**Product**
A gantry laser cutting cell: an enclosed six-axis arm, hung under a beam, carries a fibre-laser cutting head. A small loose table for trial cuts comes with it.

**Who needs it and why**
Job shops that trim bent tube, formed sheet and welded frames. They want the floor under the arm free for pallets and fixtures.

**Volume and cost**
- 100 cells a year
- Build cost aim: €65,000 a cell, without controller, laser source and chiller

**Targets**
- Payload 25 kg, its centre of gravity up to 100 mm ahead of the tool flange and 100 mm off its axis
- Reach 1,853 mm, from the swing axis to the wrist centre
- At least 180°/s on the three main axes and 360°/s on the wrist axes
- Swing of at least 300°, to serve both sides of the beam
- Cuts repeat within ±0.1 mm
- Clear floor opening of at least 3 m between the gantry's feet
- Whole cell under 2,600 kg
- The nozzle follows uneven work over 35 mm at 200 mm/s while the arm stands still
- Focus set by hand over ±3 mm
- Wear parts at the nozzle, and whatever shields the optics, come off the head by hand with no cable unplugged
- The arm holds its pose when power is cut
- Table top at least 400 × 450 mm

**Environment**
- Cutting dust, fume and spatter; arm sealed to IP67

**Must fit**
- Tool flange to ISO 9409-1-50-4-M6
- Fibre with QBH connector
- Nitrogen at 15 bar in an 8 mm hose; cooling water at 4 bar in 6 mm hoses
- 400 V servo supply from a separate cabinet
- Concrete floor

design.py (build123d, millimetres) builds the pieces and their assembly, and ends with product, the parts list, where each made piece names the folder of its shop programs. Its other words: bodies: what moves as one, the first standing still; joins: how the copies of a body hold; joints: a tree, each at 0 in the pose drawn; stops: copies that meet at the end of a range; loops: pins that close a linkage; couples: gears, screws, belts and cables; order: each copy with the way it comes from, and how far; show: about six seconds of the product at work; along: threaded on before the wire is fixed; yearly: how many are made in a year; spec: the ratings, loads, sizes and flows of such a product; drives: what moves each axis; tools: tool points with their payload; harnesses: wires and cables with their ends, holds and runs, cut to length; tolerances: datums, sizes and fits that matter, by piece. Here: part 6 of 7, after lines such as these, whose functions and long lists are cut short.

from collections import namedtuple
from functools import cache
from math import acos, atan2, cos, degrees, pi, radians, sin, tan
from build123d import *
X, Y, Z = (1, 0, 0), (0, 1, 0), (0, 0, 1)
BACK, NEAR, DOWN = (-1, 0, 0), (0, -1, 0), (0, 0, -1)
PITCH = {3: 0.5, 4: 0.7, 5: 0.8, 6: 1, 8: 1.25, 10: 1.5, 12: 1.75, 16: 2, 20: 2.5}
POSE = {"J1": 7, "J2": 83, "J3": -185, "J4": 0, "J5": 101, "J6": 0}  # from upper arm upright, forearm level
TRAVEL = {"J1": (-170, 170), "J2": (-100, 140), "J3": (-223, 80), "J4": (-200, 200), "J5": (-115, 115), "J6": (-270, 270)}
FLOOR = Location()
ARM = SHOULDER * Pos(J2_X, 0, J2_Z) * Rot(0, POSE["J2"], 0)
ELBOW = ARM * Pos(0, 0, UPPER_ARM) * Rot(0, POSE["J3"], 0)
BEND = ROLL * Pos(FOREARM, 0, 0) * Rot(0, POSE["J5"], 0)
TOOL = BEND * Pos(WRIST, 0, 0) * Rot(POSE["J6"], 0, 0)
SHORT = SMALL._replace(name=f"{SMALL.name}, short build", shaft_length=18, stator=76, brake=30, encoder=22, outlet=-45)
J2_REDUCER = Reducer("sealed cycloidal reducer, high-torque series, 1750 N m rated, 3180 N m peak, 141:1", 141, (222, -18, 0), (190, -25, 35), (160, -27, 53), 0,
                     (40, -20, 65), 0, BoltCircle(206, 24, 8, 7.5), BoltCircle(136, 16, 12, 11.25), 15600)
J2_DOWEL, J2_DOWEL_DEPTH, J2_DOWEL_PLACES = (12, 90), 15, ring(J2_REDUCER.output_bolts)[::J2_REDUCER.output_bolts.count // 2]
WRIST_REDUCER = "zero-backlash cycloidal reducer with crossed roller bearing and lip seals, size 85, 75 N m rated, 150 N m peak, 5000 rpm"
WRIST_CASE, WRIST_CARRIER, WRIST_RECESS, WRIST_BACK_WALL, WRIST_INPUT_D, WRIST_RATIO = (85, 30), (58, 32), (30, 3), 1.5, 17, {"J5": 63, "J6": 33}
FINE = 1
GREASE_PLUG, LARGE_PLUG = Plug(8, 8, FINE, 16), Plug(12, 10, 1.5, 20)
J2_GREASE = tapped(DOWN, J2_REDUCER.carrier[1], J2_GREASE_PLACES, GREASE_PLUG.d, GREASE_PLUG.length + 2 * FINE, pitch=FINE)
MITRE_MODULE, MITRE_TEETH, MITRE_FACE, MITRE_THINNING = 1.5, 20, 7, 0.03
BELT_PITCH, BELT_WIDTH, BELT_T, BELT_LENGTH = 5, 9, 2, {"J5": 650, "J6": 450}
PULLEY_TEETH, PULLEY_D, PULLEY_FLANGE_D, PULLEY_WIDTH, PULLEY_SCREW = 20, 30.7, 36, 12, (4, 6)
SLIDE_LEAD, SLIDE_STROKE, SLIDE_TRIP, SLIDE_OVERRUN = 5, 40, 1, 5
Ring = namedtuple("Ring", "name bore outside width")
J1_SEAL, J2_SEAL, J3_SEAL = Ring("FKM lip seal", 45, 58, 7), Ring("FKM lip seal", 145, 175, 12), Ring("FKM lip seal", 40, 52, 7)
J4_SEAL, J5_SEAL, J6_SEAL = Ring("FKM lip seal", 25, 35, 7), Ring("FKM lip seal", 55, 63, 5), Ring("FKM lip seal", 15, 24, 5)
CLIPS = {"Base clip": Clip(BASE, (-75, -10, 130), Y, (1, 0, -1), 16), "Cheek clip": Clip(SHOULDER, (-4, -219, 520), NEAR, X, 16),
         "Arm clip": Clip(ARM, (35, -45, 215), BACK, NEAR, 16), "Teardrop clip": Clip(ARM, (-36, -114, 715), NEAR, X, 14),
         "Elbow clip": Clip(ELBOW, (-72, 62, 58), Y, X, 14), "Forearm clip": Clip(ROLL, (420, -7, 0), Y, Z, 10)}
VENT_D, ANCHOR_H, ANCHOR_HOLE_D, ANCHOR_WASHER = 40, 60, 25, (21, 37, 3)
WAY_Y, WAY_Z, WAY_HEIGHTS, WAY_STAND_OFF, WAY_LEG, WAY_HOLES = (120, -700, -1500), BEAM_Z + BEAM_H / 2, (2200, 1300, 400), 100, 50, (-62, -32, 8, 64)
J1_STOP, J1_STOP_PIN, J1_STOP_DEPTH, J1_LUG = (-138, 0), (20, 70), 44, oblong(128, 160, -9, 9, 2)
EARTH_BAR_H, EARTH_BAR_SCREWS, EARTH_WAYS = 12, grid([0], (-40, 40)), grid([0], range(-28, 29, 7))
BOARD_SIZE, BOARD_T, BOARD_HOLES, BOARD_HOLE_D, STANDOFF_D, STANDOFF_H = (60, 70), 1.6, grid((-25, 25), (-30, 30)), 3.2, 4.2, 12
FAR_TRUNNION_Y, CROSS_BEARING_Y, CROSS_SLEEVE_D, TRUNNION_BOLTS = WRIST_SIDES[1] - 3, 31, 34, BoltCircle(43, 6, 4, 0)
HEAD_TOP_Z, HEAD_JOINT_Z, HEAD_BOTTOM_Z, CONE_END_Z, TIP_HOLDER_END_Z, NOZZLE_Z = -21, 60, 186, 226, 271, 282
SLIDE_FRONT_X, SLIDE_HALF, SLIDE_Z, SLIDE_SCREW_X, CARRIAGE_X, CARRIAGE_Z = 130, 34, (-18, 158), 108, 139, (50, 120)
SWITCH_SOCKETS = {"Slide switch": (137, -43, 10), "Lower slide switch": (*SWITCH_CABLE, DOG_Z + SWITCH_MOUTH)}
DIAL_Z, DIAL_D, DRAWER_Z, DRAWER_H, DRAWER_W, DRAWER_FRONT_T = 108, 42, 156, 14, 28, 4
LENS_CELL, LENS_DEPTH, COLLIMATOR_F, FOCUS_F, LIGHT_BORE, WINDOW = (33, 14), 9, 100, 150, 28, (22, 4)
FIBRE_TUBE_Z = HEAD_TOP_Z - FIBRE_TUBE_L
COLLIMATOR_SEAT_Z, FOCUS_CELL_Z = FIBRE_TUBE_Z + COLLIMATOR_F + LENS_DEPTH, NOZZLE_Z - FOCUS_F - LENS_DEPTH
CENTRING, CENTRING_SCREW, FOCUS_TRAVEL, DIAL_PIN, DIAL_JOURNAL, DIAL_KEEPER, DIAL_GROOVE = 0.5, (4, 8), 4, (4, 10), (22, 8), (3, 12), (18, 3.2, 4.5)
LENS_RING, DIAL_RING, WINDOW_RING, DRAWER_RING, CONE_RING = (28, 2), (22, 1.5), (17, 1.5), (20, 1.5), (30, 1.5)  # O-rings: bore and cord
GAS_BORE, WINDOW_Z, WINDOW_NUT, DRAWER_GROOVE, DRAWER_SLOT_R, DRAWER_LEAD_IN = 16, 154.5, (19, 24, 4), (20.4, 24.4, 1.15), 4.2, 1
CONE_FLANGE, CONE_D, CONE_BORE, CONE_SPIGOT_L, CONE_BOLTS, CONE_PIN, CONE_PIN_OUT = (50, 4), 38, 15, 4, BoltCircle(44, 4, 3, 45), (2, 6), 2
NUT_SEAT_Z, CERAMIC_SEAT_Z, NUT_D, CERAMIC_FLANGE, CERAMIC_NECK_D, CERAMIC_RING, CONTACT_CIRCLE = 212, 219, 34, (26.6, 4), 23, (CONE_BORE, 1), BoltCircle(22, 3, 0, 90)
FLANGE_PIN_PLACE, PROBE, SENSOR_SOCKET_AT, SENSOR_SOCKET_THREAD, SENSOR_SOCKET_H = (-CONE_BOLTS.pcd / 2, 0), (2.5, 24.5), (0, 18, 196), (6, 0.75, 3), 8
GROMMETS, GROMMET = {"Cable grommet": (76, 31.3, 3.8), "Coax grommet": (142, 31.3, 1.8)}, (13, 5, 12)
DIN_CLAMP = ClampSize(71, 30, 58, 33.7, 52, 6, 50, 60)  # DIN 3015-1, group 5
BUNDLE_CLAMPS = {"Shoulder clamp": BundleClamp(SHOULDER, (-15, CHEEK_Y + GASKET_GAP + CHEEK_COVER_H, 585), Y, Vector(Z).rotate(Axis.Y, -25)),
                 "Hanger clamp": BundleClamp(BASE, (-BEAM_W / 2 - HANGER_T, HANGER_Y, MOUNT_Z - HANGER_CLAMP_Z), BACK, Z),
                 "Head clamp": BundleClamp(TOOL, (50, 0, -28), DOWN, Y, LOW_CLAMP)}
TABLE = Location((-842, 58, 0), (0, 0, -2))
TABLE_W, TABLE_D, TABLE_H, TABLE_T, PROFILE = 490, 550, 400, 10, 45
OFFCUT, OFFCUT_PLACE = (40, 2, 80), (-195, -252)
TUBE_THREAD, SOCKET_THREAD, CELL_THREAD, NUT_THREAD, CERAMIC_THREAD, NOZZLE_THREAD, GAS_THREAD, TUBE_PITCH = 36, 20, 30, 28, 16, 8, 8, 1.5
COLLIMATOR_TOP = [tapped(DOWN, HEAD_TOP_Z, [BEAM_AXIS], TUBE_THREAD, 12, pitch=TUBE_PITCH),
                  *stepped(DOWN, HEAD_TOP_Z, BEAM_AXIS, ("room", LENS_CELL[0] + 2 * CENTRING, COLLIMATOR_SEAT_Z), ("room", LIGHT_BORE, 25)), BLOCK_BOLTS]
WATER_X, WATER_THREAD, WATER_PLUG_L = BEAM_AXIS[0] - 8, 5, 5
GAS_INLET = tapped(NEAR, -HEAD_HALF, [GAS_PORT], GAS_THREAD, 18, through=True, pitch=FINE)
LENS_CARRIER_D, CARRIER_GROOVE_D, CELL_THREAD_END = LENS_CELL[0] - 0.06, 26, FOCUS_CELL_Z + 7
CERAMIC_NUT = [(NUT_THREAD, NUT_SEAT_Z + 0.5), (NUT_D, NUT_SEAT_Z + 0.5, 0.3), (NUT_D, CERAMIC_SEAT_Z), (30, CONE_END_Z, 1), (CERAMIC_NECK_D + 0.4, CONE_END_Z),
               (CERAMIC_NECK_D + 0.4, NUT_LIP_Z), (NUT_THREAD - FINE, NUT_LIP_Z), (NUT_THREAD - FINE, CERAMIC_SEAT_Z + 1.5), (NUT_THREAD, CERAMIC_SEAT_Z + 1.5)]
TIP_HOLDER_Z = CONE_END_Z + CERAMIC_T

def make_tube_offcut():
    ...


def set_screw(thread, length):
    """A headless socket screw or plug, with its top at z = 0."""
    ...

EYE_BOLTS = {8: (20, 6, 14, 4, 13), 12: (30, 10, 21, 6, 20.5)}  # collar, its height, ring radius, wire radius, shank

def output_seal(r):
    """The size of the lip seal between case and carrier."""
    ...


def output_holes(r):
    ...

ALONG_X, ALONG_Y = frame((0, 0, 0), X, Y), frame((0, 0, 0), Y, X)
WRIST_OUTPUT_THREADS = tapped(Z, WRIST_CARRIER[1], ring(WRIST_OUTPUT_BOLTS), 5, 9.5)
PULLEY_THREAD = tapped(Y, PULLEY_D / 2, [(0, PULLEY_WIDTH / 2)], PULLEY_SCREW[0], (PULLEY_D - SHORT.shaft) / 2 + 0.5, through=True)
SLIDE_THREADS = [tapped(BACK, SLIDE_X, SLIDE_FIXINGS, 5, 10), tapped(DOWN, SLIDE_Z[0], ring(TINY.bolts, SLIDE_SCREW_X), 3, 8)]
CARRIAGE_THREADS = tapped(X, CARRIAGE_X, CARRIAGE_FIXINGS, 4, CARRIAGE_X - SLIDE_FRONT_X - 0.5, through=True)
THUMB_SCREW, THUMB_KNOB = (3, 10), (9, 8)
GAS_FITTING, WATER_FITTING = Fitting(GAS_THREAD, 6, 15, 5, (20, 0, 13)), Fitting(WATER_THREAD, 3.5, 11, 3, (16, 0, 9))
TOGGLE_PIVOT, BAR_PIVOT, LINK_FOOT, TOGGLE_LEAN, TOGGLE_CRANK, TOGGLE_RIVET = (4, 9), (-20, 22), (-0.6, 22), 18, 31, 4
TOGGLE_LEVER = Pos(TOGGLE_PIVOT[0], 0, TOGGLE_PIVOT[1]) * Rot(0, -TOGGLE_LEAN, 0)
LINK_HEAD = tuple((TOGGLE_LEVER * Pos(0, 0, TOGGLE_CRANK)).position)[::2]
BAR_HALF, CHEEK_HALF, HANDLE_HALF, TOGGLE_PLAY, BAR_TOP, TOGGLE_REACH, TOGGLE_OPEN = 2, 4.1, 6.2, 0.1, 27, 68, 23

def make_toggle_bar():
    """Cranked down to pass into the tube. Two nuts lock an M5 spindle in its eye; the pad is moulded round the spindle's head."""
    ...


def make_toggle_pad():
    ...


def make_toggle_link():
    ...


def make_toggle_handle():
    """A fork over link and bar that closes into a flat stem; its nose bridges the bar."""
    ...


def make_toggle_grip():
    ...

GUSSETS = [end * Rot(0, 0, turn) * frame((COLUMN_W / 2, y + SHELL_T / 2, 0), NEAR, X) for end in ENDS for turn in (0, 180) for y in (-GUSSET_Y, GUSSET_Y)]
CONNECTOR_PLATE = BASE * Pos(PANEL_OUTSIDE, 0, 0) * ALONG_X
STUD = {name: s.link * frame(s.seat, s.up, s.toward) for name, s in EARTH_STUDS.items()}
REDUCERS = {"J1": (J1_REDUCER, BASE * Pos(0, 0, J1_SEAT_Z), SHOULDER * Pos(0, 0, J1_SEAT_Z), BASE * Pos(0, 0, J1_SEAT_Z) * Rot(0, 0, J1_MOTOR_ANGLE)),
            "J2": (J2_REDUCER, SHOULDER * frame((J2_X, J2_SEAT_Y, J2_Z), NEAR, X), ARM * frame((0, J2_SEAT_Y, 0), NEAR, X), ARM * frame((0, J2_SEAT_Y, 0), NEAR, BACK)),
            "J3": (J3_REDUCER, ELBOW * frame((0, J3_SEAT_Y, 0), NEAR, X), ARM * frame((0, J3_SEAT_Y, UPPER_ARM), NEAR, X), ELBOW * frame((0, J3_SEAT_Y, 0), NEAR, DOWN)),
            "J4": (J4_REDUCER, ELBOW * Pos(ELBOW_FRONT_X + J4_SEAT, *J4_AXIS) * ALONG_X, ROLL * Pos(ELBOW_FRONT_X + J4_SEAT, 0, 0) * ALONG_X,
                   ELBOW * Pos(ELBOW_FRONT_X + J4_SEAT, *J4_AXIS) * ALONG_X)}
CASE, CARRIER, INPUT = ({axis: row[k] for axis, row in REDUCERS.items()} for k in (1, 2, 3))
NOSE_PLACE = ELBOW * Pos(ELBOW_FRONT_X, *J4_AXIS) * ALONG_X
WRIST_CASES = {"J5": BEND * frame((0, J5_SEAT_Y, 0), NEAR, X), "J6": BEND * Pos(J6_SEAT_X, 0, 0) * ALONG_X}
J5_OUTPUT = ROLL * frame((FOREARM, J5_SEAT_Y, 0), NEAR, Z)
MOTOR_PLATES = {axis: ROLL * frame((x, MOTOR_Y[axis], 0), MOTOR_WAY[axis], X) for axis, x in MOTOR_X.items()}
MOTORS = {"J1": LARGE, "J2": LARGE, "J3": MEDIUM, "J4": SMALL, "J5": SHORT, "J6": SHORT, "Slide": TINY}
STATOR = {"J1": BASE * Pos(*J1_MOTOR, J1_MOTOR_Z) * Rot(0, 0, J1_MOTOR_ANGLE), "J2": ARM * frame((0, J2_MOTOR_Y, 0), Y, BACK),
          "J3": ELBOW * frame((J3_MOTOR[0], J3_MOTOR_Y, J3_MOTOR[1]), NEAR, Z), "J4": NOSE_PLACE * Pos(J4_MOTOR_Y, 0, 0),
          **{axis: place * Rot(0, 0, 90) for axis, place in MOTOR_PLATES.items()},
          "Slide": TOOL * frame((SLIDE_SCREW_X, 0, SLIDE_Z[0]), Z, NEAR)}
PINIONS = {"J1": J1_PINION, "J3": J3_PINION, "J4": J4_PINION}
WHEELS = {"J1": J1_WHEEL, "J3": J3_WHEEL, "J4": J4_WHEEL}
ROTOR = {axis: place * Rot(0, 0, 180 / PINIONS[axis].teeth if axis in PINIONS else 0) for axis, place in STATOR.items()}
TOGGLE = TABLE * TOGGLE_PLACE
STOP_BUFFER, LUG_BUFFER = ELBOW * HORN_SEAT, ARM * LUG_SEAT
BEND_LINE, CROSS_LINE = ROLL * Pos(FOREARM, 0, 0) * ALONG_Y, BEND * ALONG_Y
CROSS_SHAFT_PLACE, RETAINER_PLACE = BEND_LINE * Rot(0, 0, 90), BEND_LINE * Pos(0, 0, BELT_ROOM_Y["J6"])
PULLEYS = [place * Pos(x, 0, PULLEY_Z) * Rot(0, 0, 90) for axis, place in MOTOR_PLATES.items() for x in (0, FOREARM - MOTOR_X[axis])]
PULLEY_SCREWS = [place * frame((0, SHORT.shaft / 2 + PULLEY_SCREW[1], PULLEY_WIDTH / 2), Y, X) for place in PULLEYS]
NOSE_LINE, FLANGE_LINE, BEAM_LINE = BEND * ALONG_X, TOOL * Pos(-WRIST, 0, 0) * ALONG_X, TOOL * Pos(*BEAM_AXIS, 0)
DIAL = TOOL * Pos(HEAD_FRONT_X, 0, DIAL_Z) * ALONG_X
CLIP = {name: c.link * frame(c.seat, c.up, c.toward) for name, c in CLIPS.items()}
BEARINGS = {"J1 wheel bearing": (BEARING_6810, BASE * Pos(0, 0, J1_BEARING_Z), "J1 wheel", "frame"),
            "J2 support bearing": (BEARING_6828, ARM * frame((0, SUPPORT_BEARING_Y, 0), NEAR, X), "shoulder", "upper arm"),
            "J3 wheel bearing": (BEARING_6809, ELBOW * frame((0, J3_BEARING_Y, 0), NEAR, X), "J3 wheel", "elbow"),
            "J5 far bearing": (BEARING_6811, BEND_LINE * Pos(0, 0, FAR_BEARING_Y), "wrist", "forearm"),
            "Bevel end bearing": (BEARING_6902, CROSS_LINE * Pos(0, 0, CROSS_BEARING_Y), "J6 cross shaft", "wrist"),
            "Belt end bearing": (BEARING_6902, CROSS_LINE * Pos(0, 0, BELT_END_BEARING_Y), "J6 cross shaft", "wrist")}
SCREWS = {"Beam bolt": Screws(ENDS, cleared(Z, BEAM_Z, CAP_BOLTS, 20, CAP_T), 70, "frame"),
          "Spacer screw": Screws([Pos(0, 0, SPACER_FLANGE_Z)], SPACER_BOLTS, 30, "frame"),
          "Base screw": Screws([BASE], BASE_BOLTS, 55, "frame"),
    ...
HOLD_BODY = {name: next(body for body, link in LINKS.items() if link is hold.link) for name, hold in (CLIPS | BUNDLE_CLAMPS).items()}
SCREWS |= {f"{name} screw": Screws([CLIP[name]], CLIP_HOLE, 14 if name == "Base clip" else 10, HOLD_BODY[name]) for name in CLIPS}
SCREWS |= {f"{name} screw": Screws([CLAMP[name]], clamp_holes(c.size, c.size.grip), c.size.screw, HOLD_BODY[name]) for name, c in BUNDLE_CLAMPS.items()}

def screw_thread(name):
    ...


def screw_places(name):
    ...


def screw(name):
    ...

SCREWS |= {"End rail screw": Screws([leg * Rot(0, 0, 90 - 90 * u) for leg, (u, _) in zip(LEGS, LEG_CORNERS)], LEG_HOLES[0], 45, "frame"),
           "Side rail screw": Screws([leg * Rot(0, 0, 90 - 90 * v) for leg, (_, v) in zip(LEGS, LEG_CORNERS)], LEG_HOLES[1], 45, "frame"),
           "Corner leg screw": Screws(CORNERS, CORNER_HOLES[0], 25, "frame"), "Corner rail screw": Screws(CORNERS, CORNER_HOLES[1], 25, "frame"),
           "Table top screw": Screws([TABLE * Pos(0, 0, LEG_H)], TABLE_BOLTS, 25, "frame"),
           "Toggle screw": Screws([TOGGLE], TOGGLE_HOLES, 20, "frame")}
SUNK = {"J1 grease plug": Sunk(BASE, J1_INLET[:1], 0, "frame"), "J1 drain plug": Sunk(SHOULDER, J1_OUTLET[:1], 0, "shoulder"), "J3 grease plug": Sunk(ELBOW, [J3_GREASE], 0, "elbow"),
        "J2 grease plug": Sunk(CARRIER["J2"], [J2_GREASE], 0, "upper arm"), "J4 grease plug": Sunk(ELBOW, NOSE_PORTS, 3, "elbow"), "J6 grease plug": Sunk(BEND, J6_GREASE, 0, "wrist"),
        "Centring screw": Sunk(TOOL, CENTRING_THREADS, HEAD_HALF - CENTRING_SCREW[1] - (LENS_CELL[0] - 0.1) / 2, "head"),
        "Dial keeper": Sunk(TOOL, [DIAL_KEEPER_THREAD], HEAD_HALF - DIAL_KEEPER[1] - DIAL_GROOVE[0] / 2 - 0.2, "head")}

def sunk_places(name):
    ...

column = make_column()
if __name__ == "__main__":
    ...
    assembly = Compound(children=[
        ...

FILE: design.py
        TOGGLE * make_toggle_handle(),  # Toggle handle-1
        TOGGLE * TOGGLE_LEVER * make_toggle_grip(),  # Toggle grip-1
        TOGGLE * make_toggle_link(),  # Toggle link-1
        TOGGLE * make_toggle_bar(),  # Toggle bar-1
        TOGGLE * Pos(TOGGLE_REACH, 0) * make_toggle_pad(),  # Toggle pad-1
        TABLE * Pos(*OFFCUT_PLACE, TABLE_H + OFFCUT[0] / 2) * ALONG_X * make_tube_offcut(),  # Tube offcut-1
        *[place * screw("Beam bolt") for place in screw_places("Beam bolt")],  # Beam bolt
        *[place * screw("Spacer screw") for place in screw_places("Spacer screw")],  # Spacer screw
        *[place * screw("Base screw") for place in screw_places("Base screw")],  # Base screw
        *[place * screw("J1 case screw") for place in screw_places("J1 case screw")],  # J1 case screw
        *[place * screw("J1 motor screw") for place in screw_places("J1 motor screw")],  # J1 motor screw
        *[place * screw("Connector plate screw") for place in screw_places("Connector plate screw")],  # Connector plate screw
        *[place * screw("Guard screw") for place in screw_places("Guard screw")],  # Guard screw
        *[place * screw("Power socket screw") for place in screw_places("Power socket screw")],  # Power socket screw
        *[place * screw("Signal socket screw") for place in screw_places("Signal socket screw")],  # Signal socket screw
        *[place * screw("Battery box screw") for place in screw_places("Battery box screw")],  # Battery box screw
        *[place * screw("Cable bracket screw") for place in screw_places("Cable bracket screw")],  # Cable bracket screw
        *[place * screw("Earth screw") for place in screw_places("Earth screw")],  # Earth screw
        *[place * screw("Base earth screw") for place in screw_places("Base earth screw")],  # Base earth screw
        *[place * screw("Shoulder earth screw") for place in screw_places("Shoulder earth screw")],  # Shoulder earth screw
        *[place * screw("Gantry earth screw") for place in screw_places("Gantry earth screw")],  # Gantry earth screw
        *[place * screw("Encoder board screw") for place in screw_places("Encoder board screw")],  # Encoder board screw
        *[place * screw("J1 output screw") for place in screw_places("J1 output screw")],  # J1 output screw
        *[place * screw("Floor cover screw") for place in screw_places("Floor cover screw")],  # Floor cover screw
        *[place * screw("J2 case screw") for place in screw_places("J2 case screw")],  # J2 case screw
        *[place * screw("Support screw") for place in screw_places("Support screw")],  # Support screw
        *[place * screw("Near cheek screw") for place in screw_places("Near cheek screw")],  # Near cheek screw
        *[place * screw("Far cheek screw") for place in screw_places("Far cheek screw")],  # Far cheek screw
        *[place * screw("J2 output screw") for place in screw_places("J2 output screw")],  # J2 output screw
        *[place * screw("J2 motor screw") for place in screw_places("J2 motor screw")],  # J2 motor screw
        *[place * screw("Back cover screw") for place in screw_places("Back cover screw")],  # Back cover screw
        *[place * screw("Teardrop screw") for place in screw_places("Teardrop screw")],  # Teardrop screw
        *[place * screw("J3 output screw") for place in screw_places("J3 output screw")],  # J3 output screw
        *[place * screw("J3 case screw") for place in screw_places("J3 case screw")],  # J3 case screw
        *[place * screw("J3 motor screw") for place in screw_places("J3 motor screw")],  # J3 motor screw
        *[place * screw("J3 buffer screw") for place in screw_places("J3 buffer screw")],  # J3 buffer screw
        *[place * screw("J4 housing screw") for place in screw_places("J4 housing screw")],  # J4 housing screw
        *[place * screw("J4 motor screw") for place in screw_places("J4 motor screw")],  # J4 motor screw
        *[place * screw("J4 case screw") for place in screw_places("J4 case screw")],  # J4 case screw
        *[place * screw("Elbow cover screw") for place in screw_places("Elbow cover screw")],  # Elbow cover screw
        *[place * screw("J4 output screw") for place in screw_places("J4 output screw")],  # J4 output screw
        *[place * screw("Wrist motor screw") for place in screw_places("Wrist motor screw")],  # Wrist motor screw
        *[place * screw("Motor plate screw") for place in screw_places("Motor plate screw")],  # Motor plate screw
        *[place * screw("Throat screw") for place in screw_places("Throat screw")],  # Throat screw
        *[place * screw("Gear cover screw") for place in screw_places("Gear cover screw")],  # Gear cover screw
        *[place * screw("Belt cover screw") for place in screw_places("Belt cover screw")],  # Belt cover screw
        *[place * screw("J5 hub screw") for place in screw_places("J5 hub screw")],  # J5 hub screw
        *[place * screw("Retainer screw") for place in screw_places("Retainer screw")],  # Retainer screw
        *[place * screw("J5 output screw") for place in screw_places("J5 output screw")],  # J5 output screw
        *[place * screw("J5 case screw") for place in screw_places("J5 case screw")],  # J5 case screw
        *[place * screw("J6 case screw") for place in screw_places("J6 case screw")],  # J6 case screw
        *[place * screw("Trunnion screw") for place in screw_places("Trunnion screw")],  # Trunnion screw
        *[place * screw("J6 output screw") for place in screw_places("J6 output screw")],  # J6 output screw
        *[place * screw("Head bracket screw") for place in screw_places("Head bracket screw")],  # Head bracket screw
        *[place * screw("Slide fixing screw") for place in screw_places("Slide fixing screw")],  # Slide fixing screw
        *[place * screw("Slide motor screw") for place in screw_places("Slide motor screw")],  # Slide motor screw
        *[place * screw("Head plate screw") for place in screw_places("Head plate screw")],  # Head plate screw
        *[place * screw("Head screw") for place in screw_places("Head screw")],  # Head screw
        *[place * screw("Block screw") for place in screw_places("Block screw")],  # Block screw
        *[place * screw("Cone screw") for place in screw_places("Cone screw")],  # Cone screw
        *[place * screw("Sensor board screw") for place in screw_places("Sensor board screw")],  # Sensor board screw
        *[place * screw("Sensor box screw") for place in screw_places("Sensor box screw")],  # Sensor box screw
        *[place * screw("Base clip screw") for place in screw_places("Base clip screw")],  # Base clip screw
        *[place * screw("Cheek clip screw") for place in screw_places("Cheek clip screw")],  # Cheek clip screw
        *[place * screw("Arm clip screw") for place in screw_places("Arm clip screw")],  # Arm clip screw
        *[place * screw("Teardrop clip screw") for place in screw_places("Teardrop clip screw")],  # Teardrop clip screw
        *[place * screw("Elbow clip screw") for place in screw_places("Elbow clip screw")],  # Elbow clip screw
        *[place * screw("Forearm clip screw") for place in screw_places("Forearm clip screw")],  # Forearm clip screw
        *[place * screw("Shoulder clamp screw") for place in screw_places("Shoulder clamp screw")],  # Shoulder clamp screw
        *[place * screw("Hanger clamp screw") for place in screw_places("Hanger clamp screw")],  # Hanger clamp screw
        *[place * screw("Head clamp screw") for place in screw_places("Head clamp screw")],  # Head clamp screw
        *[place * screw("End rail screw") for place in screw_places("End rail screw")],  # End rail screw
        *[place * screw("Side rail screw") for place in screw_places("Side rail screw")],  # Side rail screw
        *[place * screw("Corner leg screw") for place in screw_places("Corner leg screw")],  # Corner leg screw
        *[place * screw("Corner rail screw") for place in screw_places("Corner rail screw")],  # Corner rail screw
        *[place * screw("Table top screw") for place in screw_places("Table top screw")],  # Table top screw
        *[place * screw("Toggle screw") for place in screw_places("Toggle screw")],  # Toggle screw
        *[place * set_screw(*LARGE_PLUG[:2]) for place in sunk_places("J1 grease plug")],  # J1 grease plug
        *[place * set_screw(*LARGE_PLUG[:2]) for place in sunk_places("J1 drain plug")],  # J1 drain plug
        *[place * set_screw(*GREASE_PLUG[:2]) for place in sunk_places("J2 grease plug")],  # J2 grease plug
        *[place * set_screw(*GREASE_PLUG[:2]) for place in sunk_places("J3 grease plug")],  # J3 grease plug
        *[place * set_screw(*GREASE_PLUG[:2]) for place in sunk_places("J4 grease plug")],  # J4 grease plug
        *[place * set_screw(*GREASE_PLUG[:2]) for place in sunk_places("J6 grease plug")],  # J6 grease plug
        *[place * set_screw(*CENTRING_SCREW) for place in sunk_places("Centring screw")],  # Centring screw
        *[place * set_screw(*DIAL_KEEPER) for place in sunk_places("Dial keeper")],  # Dial keeper
    ])


# ---------------------------------------------------------------- The list of pieces

YELLOW, ORANGE, GREEN, DARK, BLACK = "#d9b91c paint", "#d48a0c paint", "#2f7a34 paint", "#333436 paint", "#1d1d1f paint"
STEEL, CAST_ALLOY, ALLOY, SHAFT_STEEL, NITRILE = "mild steel S235", "aluminium A356", "aluminium 6061-T6", "alloy steel 42CrMo4", "rubber NBR"
MADE = [(STEEL, ORANGE, ["Column", "Foot plate", "Cap plate", "Foot gusset", "Cap gusset", "Beam flange", "Beam web", "Beam rib", "Beam seat", "Beam pad",
                         "Spacer flange", "Spacer box", "Mounting plate", "Bundle hanger", "Way bracket"]),
        (CAST_ALLOY, DARK, ["Base"]),
        (CAST_ALLOY, YELLOW, ["Shoulder", "Upper arm", "Elbow housing", "Forearm", "Near cheek cover", "Far cheek cover", "Teardrop cover", "Elbow cover", "Floor cover",
                              "Gear cover", "Belt cover"]),
        (ALLOY, YELLOW, ["Back cover", "Throat plate"]),
        (ALLOY, "aluminium", ["J4 housing"]),
        ("aluminium 7075-T6", BLACK, ["Wrist body"]),
        ("steel C45", "nickel", ["Support shaft"]),
        (STEEL, "zinc steel", ["Connector plate", "Cable bracket", "Motor plate", "Bearing retainer"]),
        (STEEL, "#75766f paint", ["Cable guard"]),
        ("steel C45", "steel", ["J1 cable tube", "J3 cable tube", "J4 cable tube", "J5 hub"]),
        ("case-hardening steel 16MnCr5", "steel", ["J1 pinion", "J1 wheel", "J3 pinion", "J3 wheel", "J4 pinion", "J4 wheel"]),
        (SHAFT_STEEL, "steel", ["Hollow trunnion", "Cross shaft", "Pulley shaft", "Tool flange"]),
        (NITRILE, "black rubber", ["Connector gasket", "Cheek gasket", "Floor gasket", "Teardrop gasket", "Back gasket", "Elbow gasket", "Gear cover gasket",
                                   "Belt cover gasket", "J2 buffer"]),
        ("TPU", "black rubber", ["J2 rear buffer", "J3 buffer", "J3 lug buffer"]),
        (ALLOY, "aluminium", ["Head bracket", "Head clamp", "Collimator block", "Focus block", "Fibre tube", "Gas cone", "Ceramic nut", "Sensor box"]),
        (ALLOY, BLACK, ["Head plate"]),
        (ALLOY, GREEN, ["Window drawer"]),
        ("brass C360", GREEN, ["Focus dial"]),
        ("brass C360", "brass", ["Lens carrier"]),
        ("stainless steel 303", "stainless steel", ["Tip holder"]),
        ("copper", "copper", ["Nozzle"]),
        ("FR4", "green plastic", ["Encoder board", "Gap sensor board"]),
        ("aluminium 6063-T6", "aluminium", ["Table leg", "End rail", "Side rail"]),
        (STEEL, "blackened steel", ["Table top", "Fixture plate"])]


def listed(*features):
    """The tapped holes of a piece, made or bought."""
    return [{"male": False, "d": h.d, "pitch": h.pitch, "from": list(p), "to": list(Vector(p) - Vector(h.way) * h.depth)} for h in features for p in h.points]


def axial_thread(d, start, end, pitch=FINE, male=True):
    return {"male": male, "d": d, "pitch": pitch, "from": [0, 0, start], "to": [0, 0, end]}


def bought(name, finish, grams, material="steel", threads=()):
    return {"bought": name, "finish": finish, "material": material, "grams": round(grams, 1)} | ({"threads": list(threads)} if threads else {})


def ring_grams(r, density):
    return pi / 4 * (r.outside ** 2 - r.bore ** 2) * r.width * density / 1000


PIECES = {name: {"folder": name.lower().replace(" ", "_"), "material": material, "finish": finish} for material, finish, names in MADE for name in names}
PLANNED_THREADS = {"Collimator block": listed(COLLIMATOR_TOP[0]), "Focus block": listed(GAS_INLET),
                   "Fibre tube": [axial_thread(TUBE_THREAD, HEAD_TOP_Z + 2, HEAD_TOP_Z + 10, TUBE_PITCH)], "Gas cone": [axial_thread(NUT_THREAD, NUT_SEAT_Z + 2, CERAMIC_SEAT_Z)],
                   "Ceramic nut": [axial_thread(NUT_THREAD, CERAMIC_NUT[0][1], CERAMIC_NUT[-1][1], male=False)],
                   "Tip holder": [axial_thread(NOZZLE_THREAD, TIP_HOLDER_END_Z, TIP_HOLDER_END_Z - 7, male=False)],
                   "Nozzle": [axial_thread(NOZZLE_THREAD, TIP_HOLDER_END_Z - 2, TIP_HOLDER_END_Z - 6)], "Lens carrier": [axial_thread(CELL_THREAD, FOCUS_CELL_Z + 2, CELL_THREAD_END)]}
for name, threads in PLANNED_THREADS.items():
    PIECES[name]["threads"] = threads
for axis, m in MOTORS.items():
    name = f"{m.name}, with 24 V spring brake and absolute encoder"
    for part, finish, share in (("stator", "black paint", 0.55), ("rotor", "steel", 0.25), ("brake", "dark grey paint", 0.15), ("encoder", "#b3201a plastic", 0.05)):
        PIECES[f"{axis} {part}"] = bought(name, finish, share * m.grams)
for part, finish in (("stator", "aluminium"), ("brake", "aluminium"), ("encoder", "black plastic")):
    PIECES[f"Slide {part}"]["finish"] = finish
for names, finish, grams, material in ((("Slide power lead", "Slide code lead"), "black plastic", 6, "PVC"), (("Inline socket", "Inline plug"), "#f1eee4 plastic", 3, "PA6")):
    PIECES |= {name: bought(PIECES["Slide stator"]["bought"], finish, grams, material) for name in names}
for axis, (r, *_) in REDUCERS.items():
    PIECES[f"{axis} reducer case"] = bought(r.name, "blackened steel", 0.38 * r.grams)
    PIECES[f"{axis} reducer output"] = bought(r.name, "steel", 0.6 * r.grams, threads=listed(output_holes(r) if r.bore else J2_GREASE))
    PIECES[f"{axis} output seal"] = bought(r.name, "black rubber", ring_grams(output_seal(r), 2), "rubber FKM")
    PIECES[f"{axis} reducer input"] = bought(r.name, "steel", ring_grams(Ring(r.name, r.sleeve_bore, r.sleeve[0], r.sleeve[2] - r.sleeve[1]), 7.8))
for axis, ratio in WRIST_RATIO.items():
    name = f"{WRIST_REDUCER}, {ratio}:1"
    PIECES[f"{axis} reducer case"], PIECES[f"{axis} reducer input"] = bought(name, "blackened steel", 680), bought(name, "steel", {"J5": 75, "J6": 130}[axis])
    PIECES[f"{axis} reducer output"] = bought(name, "steel", 560, threads=listed(WRIST_OUTPUT_THREADS))
    PIECES[f"{axis} belt"] = bought(f"toothed belt {BELT_LENGTH[axis]}-{BELT_PITCH}GT-{BELT_WIDTH}", "black rubber", 0.036 * BELT_LENGTH[axis], "rubber CR")
for name, (b, *_) in BEARINGS.items():
    PIECES[f"{name} inner"] = PIECES[f"{name} outer"] = bought(f"{b.name} {b.bore} x {b.outside} x {b.width}", "steel", ring_grams(b, 3))
for axis, s in (("J1", J1_SEAL), ("J2", J2_SEAL), ("J3", J3_SEAL), ("J4", J4_SEAL), ("J5", J5_SEAL), ("J6", J6_SEAL)):
    PIECES[f"{axis} seal"] = bought(f"{s.name} {s.bore} x {s.outside} x {s.width}", "black rubber", ring_grams(s, 2), "rubber FKM")
SLIDE_UNIT = f"ball screw slide with two inductive slot limit switches 24 V, normally closed, lead {SLIDE_LEAD}, stroke {SLIDE_STROKE}, overrun {SLIDE_OVERRUN}"
FIBRE_UNIT = "water-cooled QBH fibre connector with its twist-lock socket"
POWER_UNIT, SIGNAL_UNIT = "heavy-duty connector, size 16B, 40 poles, 500 V 16 A, housing and hood", "heavy-duty connector, size 10B, 18 poles, surface housing and high hood"
BALANCER_UNIT, TOGGLE_UNIT = "spring balancer 1.5 to 3 kg with cord and sling", "vertical toggle clamp 500 N with cranked bar"
PIECES |= {name: {"bought": f"ISO4762 M{screw_thread(name)}x{s.length}", "finish": "blackened steel"} for name, s in SCREWS.items()}
PIECES |= {name: bought(f"cushioned cable clip DIN 3016, {c.d} mm", "black rubber", 12) for name, c in CLIPS.items()}
PIECES |= {name: bought(f"slit cable grommet for {d} mm", "black rubber", 0.9, "silicone") for name, (_, _, d) in GROMMETS.items()}
PIECES |= {name: bought(f"block clamp DIN 3015-1, group 5, for {c.size.bore} mm", "aluminium", 230, "aluminium") for name, c in BUNDLE_CLAMPS.items() if c.size is DIN_CLAMP}
PIECES |= {name: bought(f"eye bolt DIN 580 M{d}", "zinc steel", grams, threads=[axial_thread(d, 0, -EYE_BOLTS[d][4], PITCH[d])])
           for name, d, grams in (("Lifting eye", 12, 180), ("Cheek eye", 8, 60), ("Balancer eye", 8, 60))}
for plug, grams, names in ((LARGE_PLUG, 7, ("J1 grease", "J1 drain")), (GREASE_PLUG, 2.5, ("J2 grease", "J3 grease", "J4 grease", "J6 grease"))):
    PIECES |= {f"{name} plug": bought(f"screw plug DIN 906 M{plug.d}x{plug.pitch}", "blackened steel", grams, threads=[axial_thread(plug.d, 0, -plug.length, plug.pitch)]) for name in names}
PIECES |= {name: {"bought": "ISO4026 M{}x{}".format(*size)} for name, size in (("Centring screw", CENTRING_SCREW), ("Dial keeper", DIAL_KEEPER), ("Pulley screw", PULLEY_SCREW))}
PIECES |= {name: {"bought": "ISO2338 {}x{}".format(*size)}
           for name, size in (("J2 dowel", J2_DOWEL), ("Dial pin", DIAL_PIN), ("Cone pin", CONE_PIN))}
PIECES |= {f"{name} O-ring": {"bought": "ORING {}x{}".format(*size), "material": "rubber FKM"}
           for name, size in (("Lens", LENS_RING), ("Dial", DIAL_RING), ("Window", WINDOW_RING), ("Drawer", DRAWER_RING), ("Cone", CONE_RING), ("Ceramic", CERAMIC_RING))}
PIECES |= {"Anchor stud": bought("bonded floor anchor M20", "zinc steel", 135, threads=[axial_thread(20, 0, ANCHOR_H, PITCH[20])]),
           "Anchor washer": {"bought": "ISO7089 M20"}, "Anchor nut": {"bought": "ISO7040 M20"}, "Beam nut": {"bought": "ISO7040 M20", "finish": "blackened steel"},
           "Clip nut": {"bought": "ISO7040 M6"}, "Base dowel": {"bought": "ISO2338 12x30"}, "Flange dowel": {"bought": "ISO2338 6x16"},
           "J1 stop pin": bought("heavy slotted spring pin ISO 8752 {} x {}".format(*J1_STOP_PIN), "blackened steel", 108),
           "Standoff": {"bought": f"STANDOFF M3x{STANDOFF_H}"}, "Board spacer": bought("nylon spacer 3.2 x 6 x 3", "white plastic", 0.1, "PA6"),
           "Power socket": bought(POWER_UNIT, "grey paint", 180, "aluminium"), "Power plug": bought(POWER_UNIT, "dark grey paint", 260, "aluminium"),
           "Signal socket": bought(SIGNAL_UNIT, "grey paint", 210, "aluminium"), "Signal plug": bought(SIGNAL_UNIT, "dark grey paint", 220, "aluminium"),
           "Battery box": bought("sealed battery box with lid and lead, 4 alkaline AA cells, 6 V", "black plastic", 130, "ABS"),
           "Earth bar": bought(f"earth terminal bar, {len(EARTH_WAYS)} spring terminals for 4 mm2", "brass", 45, "brass"),
           "Earth lock washer": bought("serrated lock washer DIN 6798 A 5.3", "zinc steel", 0.3), "Earth washer": {"bought": "ISO7089 M5"},
           "Pulley": bought(f"flanged toothed pulley {BELT_PITCH}GT, {PULLEY_TEETH} teeth, bore {SHORT.shaft} with keyway", "blackened steel", 50, threads=listed(PULLEY_THREAD)),
           "Pulley key": bought("parallel key DIN 6885 A 5 x 5 x 8", "steel", 1.4),
           "Throat seal": bought("bead of silicone sealant", "black rubber", 8, "silicone"),
           "Mitre gear": bought(f"hardened and ground spiral mitre gear, module {MITRE_MODULE}, {MITRE_TEETH} teeth", "steel", 55),
           "Mitre shim": bought("shim ring DIN 988 10 x 16 x 0.5", "steel", 0.5),
           "Slide housing": bought(SLIDE_UNIT, BLACK, 950, "aluminium", listed(*SLIDE_THREADS)),
           "Slide carriage": bought(SLIDE_UNIT, "blackened steel", 380, threads=listed(CARRIAGE_THREADS)), "Slide screw": bought(SLIDE_UNIT, "steel", 130),
           "Slide switch": bought(SLIDE_UNIT, "#2f6fb0 plastic", 12, "PBT-GF30"), "Lower slide switch": bought(SLIDE_UNIT, "black plastic", 12, "PBT-GF30"),
           "Slide dog": bought(SLIDE_UNIT, "steel", 19), "Slide vane": bought(SLIDE_UNIT, "blackened steel", 3.5),
           "Fibre socket": bought(FIBRE_UNIT, "chrome", 110, "stainless steel", [axial_thread(SOCKET_THREAD, FIBRE_TUBE_Z, FIBRE_TUBE_Z + 8)]),
           "Fibre plug": bought(FIBRE_UNIT, "stainless steel", 210, "stainless steel"), "Fibre boot": bought(FIBRE_UNIT, "#e8d018 plastic", 6, "TPE"),
           "Collimating lens": bought(f"collimating lens D30 f{COLLIMATOR_F}, fused silica, in its cell", "clear", 25, "aluminium"),

           "Focusing lens": bought(f"focusing lens D30 f{FOCUS_F}, fused silica, in its cell", "clear", 25, "aluminium", [axial_thread(CELL_THREAD, 0, LENS_DEPTH - 1, male=False)]),
           "Protective window": bought("protective window 22 x 4, fused silica", "clear", 3.3, "fused silica"),
           "Window nut": bought("threaded retaining ring M24x1 for optics", "black paint", 1.7, "aluminium", [axial_thread(WINDOW_NUT[1], 0, WINDOW_NUT[2])]),
           "Drawer screw": bought("knurled thumb screw M3 x 10", "stainless steel", 3.4, "stainless steel", [axial_thread(THUMB_SCREW[0], 0, -THUMB_SCREW[1], PITCH[THUMB_SCREW[0]])]),
           "Ceramic ring": bought("ceramic insulating ring with threaded insert, guard electrode, two pin holes and a coaxial contact", "white ceramic", 16, "ceramic",
                                  [axial_thread(CERAMIC_THREAD, TIP_HOLDER_Z, TIP_HOLDER_Z + 5)]),
           "Contact probe": bought("coaxial contact probe 2.5 mm in an insulating sleeve, 2 mm stroke, 1.5 N", "brass", 0.6, "brass"),
           "Sensor socket": bought("SMA socket with insulated shell, M6x0.75", "brass", 3, "brass",
                                   [axial_thread(SENSOR_SOCKET_THREAD[0], 0, -SENSOR_SOCKET_THREAD[2], SENSOR_SOCKET_THREAD[1])]),
           "Gas elbow": bought("push-in elbow M8x1 for 8 mm hose, 20 bar", "nickel", 25, "brass", [axial_thread(GAS_THREAD, 0, -GAS_FITTING.length)]),
           "Water elbow": bought("push-in elbow M5 for 6 mm hose, with its sealing ring", "nickel", 9, "brass", [axial_thread(WATER_THREAD, 0, -WATER_FITTING.length, PITCH[WATER_THREAD])]),
           "Water plug": bought("expander sealing plug 4 mm", "stainless steel", 0.5, "stainless steel"),
           "Balancer": bought(BALANCER_UNIT, "#c08a2e paint", 560), "Balancer cord": bought(BALANCER_UNIT, "black rubber", 40),
           "Tube offcut": bought("square steel tube 40 x 2, a trial cut", "blackened steel", 180) | {"prop": True},
           "Corner bracket": bought("die-cast corner bracket for the 45 series", "aluminium", 110, "aluminium"),
           "Toggle clamp": bought(TOGGLE_UNIT, "blackened steel", 55), "Toggle bar": bought(TOGGLE_UNIT, "blackened steel", 34),
           "Toggle handle": bought(TOGGLE_UNIT, "zinc steel", 28), "Toggle link": bought(TOGGLE_UNIT, "blackened steel", 9),
           "Toggle pad": bought(TOGGLE_UNIT, "black rubber", 1, "rubber CR"), "Toggle grip": bought(TOGGLE_UNIT, "#d8352a plastic", 8, "PVC")}


# ---------------------------------------------------------------- Bodies, joints and drives


def spot(place, point=(0, 0, 0)):
    """A point of a place, in the product's frame."""
    return [round(v, 4) for v in (place * Pos(*point)).position]


def heading(place, way=Z):
    """A direction of a place, in the product's frame."""
    return [round(v, 7) for v in ((place * Pos(*way)).position - place.position).normalized()]


def first(*names):
    return [f"{name}-1" for name in names]


def copies(name, count, start=1):
    return [f"{name}-{k}" for k in range(start, start + count)]


def motor_case(axis):
    return first(f"{axis} stator", f"{axis} brake", f"{axis} encoder")


def pulley_set(k):
    return [f"Pulley-{k}", f"Pulley screw-{k}"]


SLIDE_LEADS = first("Slide power lead", "Slide code lead") + copies("Inline socket", 2) + copies("Inline plug", 2)
TOGGLE_PARTS = {"clamp handle": first("Toggle handle", "Toggle grip"), "clamp link": first("Toggle link"), "clamp bar": first("Toggle bar", "Toggle pad")}
BODIES = {"frame": first("Foot plate", "Base"),
          "shoulder": first("Shoulder", "J1 reducer output", "J1 cable tube", "Near cheek cover", "Far cheek cover", "Floor cover", "Floor gasket", "Cheek eye", "Support shaft",
                            "J2 reducer case", "J2 output seal", "J2 rear buffer") + copies("Cheek gasket", 2) + copies("J2 buffer", 2) + copies("Lifting eye", 4)
          + ["J2 output seal-2", "Earth lock washer-2", "Earth washer-2"],
          "upper arm": first("Upper arm", "J2 reducer output", "J2 seal", "Teardrop cover", "Teardrop gasket", "Back cover", "Back gasket", "J3 cable tube", "J3 reducer output")
          + motor_case("J2") + copies("J2 dowel", 2) + first("J3 lug buffer"),
          "elbow": first("Elbow housing", "Elbow cover", "Elbow gasket", "J3 reducer case", "J3 seal", "J3 buffer", "J4 housing", "J4 reducer case", "J4 seal",
                         "J3 output seal", "J4 output seal", "Balancer eye", "Balancer", "Balancer cord") + motor_case("J3") + motor_case("J4"),
          "forearm": first("Forearm", "J4 reducer output", "J4 cable tube", "Throat plate", "Gear cover", "Gear cover gasket", "Belt cover", "Belt cover gasket", "J5 belt", "J6 belt",
                           "Throat seal", "J5 hub", "Bearing retainer", "J5 reducer output", "J5 seal") + motor_case("J5") + motor_case("J6") + copies("Motor plate", 2),
          "wrist": first("Wrist body", "J5 reducer case", "J6 reducer case", "Hollow trunnion", "J6 seal"),
          "flange": first("Tool flange", "J6 reducer output", "Flange dowel", "Head bracket", "Slide housing", *SWITCH_SOCKETS) + motor_case("Slide") + SLIDE_LEADS + ["Head clamp-2"],
          "head": first("Slide carriage", "Head plate", "Collimator block", "Focus block", "Window drawer", "Sensor box", "Fibre tube", "Gas cone", "Ceramic ring",
                        "Tip holder", "Nozzle", "Fibre socket", "Fibre plug", "Fibre boot", "Collimating lens", "Protective window", "Gas elbow", "Water plug", "Gap sensor board",
                        "Lens O-ring", "Dial O-ring", "Window O-ring", "Window nut", "Drawer O-ring", "Cone O-ring", "Slide dog", "Slide vane", *GROMMETS,
                        "Ceramic nut", "Ceramic O-ring", "Contact probe", "Sensor socket")
          + copies("Cone pin", 3) + copies("Board spacer", 2) + copies("Water elbow", 2) + copies("Drawer screw", 2),
          "dial": first("Focus dial", "Dial pin"), "lens": first("Lens carrier", "Focusing lens"), **TOGGLE_PARTS}

# Shafts that follow an axis: the body that carries each, its line, and what turns with it.
SHAFTS = {"J1 wheel": ("frame", INPUT["J1"], first("J1 reducer input", "J1 wheel")),
          "J1 motor": ("frame", ROTOR["J1"], first("J1 rotor", "J1 pinion")),
          "J2 motor": ("upper arm", ROTOR["J2"], first("J2 rotor", "J2 reducer input")),
          "J3 wheel": ("elbow", INPUT["J3"], first("J3 reducer input", "J3 wheel")),
          "J3 motor": ("elbow", ROTOR["J3"], first("J3 rotor", "J3 pinion")),
          "J4 wheel": ("elbow", INPUT["J4"], first("J4 reducer input", "J4 wheel")),
          "J4 motor": ("elbow", ROTOR["J4"], first("J4 rotor", "J4 pinion")),
          "J5 input": ("forearm", J5_OUTPUT, ["J5 reducer input-1", "Pulley shaft-1", "Pulley key-2"] + pulley_set(2)),
          "J5 motor": ("forearm", ROTOR["J5"], first("J5 rotor") + pulley_set(1)),
          "J6 input": ("wrist", WRIST_CASES["J6"], ["J6 reducer input-1", "Mitre gear-2", "Mitre shim-2"]),
          "J6 cross shaft": ("wrist", CROSS_LINE * Pos(0, 0, FAR_TRUNNION_Y), first("Cross shaft", "Mitre gear", "Mitre shim", "Pulley key") + pulley_set(4)),
          "J6 motor": ("forearm", ROTOR["J6"], first("J6 rotor") + pulley_set(3)),
          "slide motor": ("flange", ROTOR["Slide"], first("Slide rotor", "Slide screw"))}
BODIES |= {name: list(turning) for name, (_, _, turning) in SHAFTS.items()}
for name, (_, _, inner, outer) in BEARINGS.items():
    BODIES[inner] += first(f"{name} inner")
    BODIES[outer] += first(f"{name} outer")
for name, s in SCREWS.items():
    BODIES[s.body] += copies(name, len(screw_places(name)))
for name, s in SUNK.items():
    BODIES[s.body] += copies(name, len(sunk_places(name)))
for name, body in HOLD_BODY.items():
    BODIES[body] += first(name)

AXES = {"J1": ("frame", "shoulder", CARRIER["J1"], Z), "J2": ("shoulder", "upper arm", ARM, Y), "J3": ("upper arm", "elbow", ELBOW, Y),
        "J4": ("elbow", "forearm", CARRIER["J4"], Z), "J5": ("forearm", "wrist", BEND, Y), "J6": ("wrist", "flange", TOOL, X)}
JOINTS = [{"name": name, "type": "hinge", "on": parent, "moves": child, "at": spot(place), "axis": heading(place, way), "range": [end - POSE[name] for end in TRAVEL[name]]}
          for name, (parent, child, place, way) in AXES.items()]
JOINTS += [{"name": "height", "type": "slide", "on": "flange", "moves": "head", "at": spot(TOOL, (SLIDE_SCREW_X, 0, sum(CARRIAGE_Z) / 2)), "axis": heading(TOOL),
            "range": [-SLIDE_STROKE / 2, SLIDE_STROKE / 2]}]
JOINTS += [{"name": name, "type": "hinge", "on": body, "moves": name, "at": spot(line), "axis": heading(line)} for name, (body, line, _) in SHAFTS.items()]
# The focus is set by hand; the dial's O-ring drags with about 190 N mm, against 6 N mm from the lens's weight.
JOINTS += [{"name": "dial", "type": "hinge", "on": "head", "moves": "dial", "at": spot(DIAL), "axis": heading(DIAL), "holds_by": first("Dial O-ring", "Focus dial")},
           {"name": "focus", "type": "slide", "on": "head", "moves": "lens", "at": spot(BEAM_LINE, (0, 0, DIAL_Z)), "axis": heading(TOOL), "range": [-FOCUS_TRAVEL, FOCUS_TRAVEL]}]


def toggle_pin(place):
    return {"at": spot(TOGGLE, (place[0], 0, place[1])), "axis": heading(TOGGLE, NEAR)}


# The clamp's rubber pad keeps its handle past centre; it opens until the spindle meets the tube's upper wall.
JOINTS += [{"name": "clamp handle", "type": "hinge", "on": "frame", "moves": "clamp handle", **toggle_pin(TOGGLE_PIVOT), "range": [0, TOGGLE_OPEN], "holds_by": first("Toggle pad", "Tube offcut")},
           {"name": "clamp link", "type": "hinge", "on": "clamp handle", "moves": "clamp link", **toggle_pin(LINK_HEAD)},
           {"name": "clamp bar", "type": "hinge", "on": "frame", "moves": "clamp bar", **toggle_pin(BAR_PIVOT)}]


def geared(follows, drive, ratio, follower, driver, **more):
    return {"follows": follows, "drive": drive, "ratio": ratio, "between": [follower, driver], **more}


def reduced(follows, drive, ratio, axis):
    return geared(follows, drive, ratio, *first(f"{axis} reducer input", f"{axis} reducer output"), unit=True)


COUPLES = [*(reduced(f"{axis} wheel", axis, -REDUCERS[axis][0].ratio, axis) for axis in WHEELS),
           *(geared(f"{axis} motor", f"{axis} wheel", -WHEELS[axis].teeth / PINIONS[axis].teeth, *first(f"{axis} pinion", f"{axis} wheel")) for axis in WHEELS),
           reduced("J2 motor", "J2", J2_REDUCER.ratio, "J2"),
           geared("J5 input", "J5", -WRIST_RATIO["J5"] - 1, *first("J5 reducer input", "J5 reducer case"), unit=True),
           {"follows": "J5 motor", "drive": "J5 input", "between": copies("Pulley", 2), "belt": "J5 belt-1"},
           reduced("J6 input", "J6", -WRIST_RATIO["J6"], "J6"),
           geared("J6 cross shaft", "J6 input", -1, *copies("Mitre gear", 2)),
           {"follows": "J6 motor", "drive": "J6 cross shaft", "between": copies("Pulley", 2, 3), "belt": "J6 belt-1"},
           geared("slide motor", "height", -360 / SLIDE_LEAD, "Slide screw-1", "Slide carriage-1", unit=True)]

# Rated and peak torque at the joint, within what motor, gearing (80%) and reducer give, and top speed.
# The motors hold their rated torque to 3000 rpm; top speed, for short moves, takes 4100 to 4850 rpm. At 1.1 N m/A those of J1 to J3 then induce 320 V at most.
# Stretched out level with the full payload, J2 carries 1420 N m and J3 470.
# All play of the wrist lies ahead of its reducers: 0.1 mm in a belt and 0.06 in the mitre gears move the nozzle by 0.04 (J5) and 0.09 mm (J6).
# The joints have the arm's own ranges, but for J5: the tall cutting head meets the forearm where J5 is bent past 120 degrees toward it, so the controller stops it at 115.
RATINGS = {"J1": (980, 2400, 205), "J2": (1570, 3000, 205), "J3": (490, 1150, 260), "J4": (62, 185, 415), "J5": (60, 150, 415), "J6": (31, 80, 880)}
DRIVES = [{"joint": axis, "by": first(f"{axis} stator", f"{axis} rotor"), "rated": rated, "peak": peak, "speed": speed, "brake": True} | ({"with": "J5"} if axis == "J6" else {})
          for axis, (rated, peak, speed) in RATINGS.items()]
DRIVES += [{"joint": "height", "by": first("Slide stator", "Slide rotor"), "rated": 350, "peak": 900, "speed": 250, "brake": True}]

# The gantry's seams are MAG fillet and butt welds.
JOINS = [[f"Column-{k}", f"{end} plate-{k}", "weld"] for k in (1, 2) for end in ("Foot", "Cap")]
JOINS += [[f"{end} gusset-{k + 1}", f"{piece}-{k // 4 + 1}", "weld"] for end in ("Foot", "Cap") for piece in ("Column", f"{end} plate") for k in range(8)]
JOINS += [[web, flange, "weld"] for web in copies("Beam web", 2) for flange in copies("Beam flange", 2)]
JOINS += [[piece, "Beam flange-1", "weld"] for piece in copies("Beam rib", 4) + copies("Beam seat", 2) + first("Beam pad")]
JOINS += [[rib, web, "weld"] for rib in copies("Beam rib", 4) for web in copies("Beam web", 2)]
JOINS += [["Spacer box-1", piece, "weld"] for piece in first("Spacer flange", "Mounting plate")]
ON_BEAM, ON_COLUMN = first("Bundle hanger") + copies("Way bracket", len(WAY_Y)), copies("Way bracket", len(WAY_HEIGHTS), len(WAY_Y) + 1)
JOINS += [[piece, "Beam web-2", "weld"] for piece in ON_BEAM] + [[piece, "Column-2", "weld"] for piece in ON_COLUMN]
PRESSED = [*(first(f"{axis} rotor", f"{axis} pinion") for axis in PINIONS), *(first(f"{axis} reducer input", f"{axis} wheel") for axis in WHEELS),
           first("Pulley shaft", "J5 reducer input"), first("Cross shaft", "Mitre gear"), ["J6 reducer input-1", "Mitre gear-2"], first("Dial pin", "Focus dial"),
           *([pin, "Base-1"] for pin in copies("Base dowel", 2) + first("J1 stop pin")),
           *([pin, "Upper arm-1"] for pin in copies("J2 dowel", 2)), *([pin, "Gas cone-1"] for pin in copies("Cone pin", 3)),
           *([post, "Connector plate-1"] for post in copies("Standoff", 4)), first("Flange dowel", "Tool flange"), first("Water plug", "Collimator block"),
           first("J1 cable tube", "Shoulder"), first("J3 cable tube", "Upper arm"), first("J4 cable tube", "Forearm"),
           first("J1 seal", "Base"), first("J2 seal", "Upper arm"), first("J3 seal", "Elbow housing"), first("J4 seal", "J4 housing"),
           first("J5 seal", "Forearm"), first("J6 seal", "Hollow trunnion"),
           first("Cross shaft", "Bevel end bearing inner"), first("Cross shaft", "Belt end bearing inner"),
           first("J1 wheel bearing outer", "Base"), first("J2 support bearing outer", "Upper arm"), first("J3 wheel bearing outer", "Elbow housing"),
           first("J5 far bearing outer", "Forearm")]
JOINS += [[*pair, "press"] for pair in PRESSED]
JOINS += [[buffer, "Shoulder-1", "glue"] for buffer in copies("J2 buffer", 2) + first("J2 rear buffer")]
JOINS += [["J3 lug buffer-1", "Upper arm-1", "glue"], ["Throat seal-1", "Throat plate-1", "glue"], ["Contact probe-1", "Gas cone-1", "glue"], ["Balancer-1", "Balancer eye-1", "linked"], ["Tube offcut-1", "Table top-1", "rests"]]


# ---------------------------------------------------------------- Order of assembly


def put(names, place=None, way=Z, travel=60):
    """A step: copies, or a piece's first copy, come from that way of a place."""
    names = first(names) if isinstance(names, str) else names
    return [{"put": names} | ({"from": heading(place, way), "travel": travel} if place else {})]


def built(name, steps, *coming):
    """Steps that are done aside, and the step that brings their result."""
    return [{"group": name, "steps": sum(steps, [])}] + put([f"@{name}"], *coming)


def driven(name, places, travel):
    """The steps that drive a set of screws, one for each direction."""
    ways = {}
    for copy, place in zip(copies(name, len(places)), places):
        ways.setdefault(tuple(heading(place)), []).append(copy)
    return [{"put": names, "from": list(way), "travel": travel} for way, names in ways.items()]


def screwed(name, travel=None):
    return driven(name, screw_places(name), travel or SCREWS[name].length + 30)


def sunk(name):
    return driven(name, sunk_places(name), 30)


def motor(axis):
    return motor_case(axis) + first(f"{axis} rotor")


def reducer(axis):
    return first(f"{axis} reducer case", f"{axis} reducer output", f"{axis} reducer input") + copies(f"{axis} output seal", (axis in REDUCERS) + (axis == "J2"))


def bearing(name):
    return first(f"{name} inner", f"{name} outer")


def motor_with_pinion(axis, travel):
    return built(f"{axis} motor", [put(motor(axis)), put(f"{axis} pinion", STATOR[axis])], STATOR[axis], DOWN, travel) + screwed(f"{axis} motor screw", travel)


def reducer_with_wheel(axis):
    return built(f"{axis} gearing", [put(reducer(axis)), put(f"{axis} wheel", CASE[axis], DOWN)], CASE[axis], Z, 120) + screwed(f"{axis} case screw", 90)


def pulley_fitted(k):
    return put([f"Pulley-{k}"], PULLEYS[k - 1]) + put([f"Pulley screw-{k}"], PULLEY_SCREWS[k - 1], Z, 20)


def belt_drive(k, axis):
    """The driven pulley, the motor on its plate, the belt, and the screws that keep it taut."""
    place, own = MOTOR_PLATES[axis], lambda name: copies(name, 4, 4 * k - 3)
    bench = [put(motor(axis)), put([f"Motor plate-{k}"], place), put(own("Wrist motor screw"), place, DOWN, 150), pulley_fitted(2 * k - 1)]
    return pulley_fitted(2 * k) + built(f"{axis} motor", bench, place, Z, 170) + [{"put": first(f"{axis} belt"), "in_place": "wound"}] + put(own("Motor plate screw"), place)


def clipped(name, travel):
    return put(name, CLIP[name], Z, travel) + screwed(f"{name} screw", travel)


def earthed(k, name):
    return put([f"Earth lock washer-{k}"], STUD[name]) + put([f"Earth washer-{k}"], STUD[name]) + screwed(f"{name} earth screw", 60)


def covered(gasket_copy, cover, screws, place, way, travel=130):
    return put([gasket_copy], place, way, travel) + put(cover, place, way, travel) + screwed(screws, travel)


def column(k):
    gussets = [put([f"{end} gusset-{4 * k + j + 1}"], GUSSETS[4 * k + j], X, 200) for end in ("Foot", "Cap") for j in range(4)]
    return [put([f"Foot plate-{k + 1}"]), put([f"Column-{k + 1}"], FLOOR), put([f"Cap plate-{k + 1}"], FLOOR), *gussets]


GANTRY_STEPS = [
    built("far column", column(0)), built("near column", column(1) + [put(ON_COLUMN, FLOOR, X)], FLOOR),
    *(put(copies(f"Anchor {part}", 8), FLOOR) for part in ("stud", "washer", "nut")),
    built("beam", [put("Beam flange"), put(copies("Beam rib", 4), FLOOR), put("Beam web", FLOOR, BACK), put(["Beam web-2"], FLOOR, X), put(["Beam flange-2"], FLOOR),
                   put(copies("Beam seat", 2) + first("Beam pad"), FLOOR, DOWN), put(ON_BEAM, FLOOR, X)], FLOOR),
    screwed("Beam bolt"), *(put(copies("Beam nut", 3, k), FLOOR, DOWN) for k in (1, 4, 7, 10)),
    built("spacer", [put("Mounting plate"), put("Spacer box", FLOOR), put("Spacer flange", FLOOR)], FLOOR, DOWN), screwed("Spacer screw"), screwed("Gantry earth screw")]
PANEL_STEPS = [
    put("Connector plate"), put(copies("Standoff", 4), CONNECTOR_PLATE, DOWN), put("Encoder board", CONNECTOR_PLATE), screwed("Encoder board screw"),
    put(first("Power socket", "Power plug"), CONNECTOR_PLATE, DOWN), screwed("Power socket screw", 120),
    put(first("Signal socket", "Signal plug"), CONNECTOR_PLATE, DOWN), screwed("Signal socket screw", 160),
    put("Battery box", CONNECTOR_PLATE, DOWN), screwed("Battery box screw"), put("Earth bar", CONNECTOR_PLATE), screwed("Earth screw"),
    built("cable bracket", [put("Cable bracket"), clipped("Base clip", 40), put("Clip nut", CLIP["Base clip"], DOWN)], CONNECTOR_PLATE), screwed("Cable bracket screw")]
ARM_STEPS = [put("Upper arm"), clipped("Arm clip", 180), clipped("Teardrop clip", 80), put("J3 lug buffer", LUG_BUFFER, Z, 15)]
ELBOW_STEPS = [
    put("Elbow housing"), put("J3 seal", ELBOW, NEAR, 120), put(bearing("J3 wheel bearing"), ELBOW, NEAR, 120), reducer_with_wheel("J3"), sunk("J3 grease plug"), motor_with_pinion("J3", 200),
    built("J4 carrier", [put("J4 housing"), put("J4 seal", NOSE_PLACE, Z, 80), motor_with_pinion("J4", 170)], ELBOW, X, 200), screwed("J4 housing screw", 100),
    reducer_with_wheel("J4"), sunk("J4 grease plug"), put("J3 buffer", STOP_BUFFER), screwed("J3 buffer screw"), clipped("Elbow clip", 120)]
WRIST_STEPS = [
    put("Wrist body"), sunk("J6 grease plug"), put(reducer("J5"), BEND, NEAR), screwed("J5 case screw"),
    built("J6 gearing", [put(reducer("J6")), put(["Mitre shim-2"], BEND, BACK), put(["Mitre gear-2"], BEND, BACK)], BEND, X, 90), screwed("J6 case screw"),
    put("Tool flange", BEND, X), screwed("J6 output screw")]
TRUNNION_STEPS = [
    put("Hollow trunnion"), put(bearing("Bevel end bearing"), BEND, NEAR), put("J6 seal", BEND, Y), put(bearing("Belt end bearing"), BEND, Y),
    built("cross shaft", [put("Cross shaft"), put("Mitre shim", BEND, NEAR), put("Mitre gear", BEND, NEAR)], BEND, NEAR, 80), put("Pulley key", CROSS_SHAFT_PLACE, X, 20)]
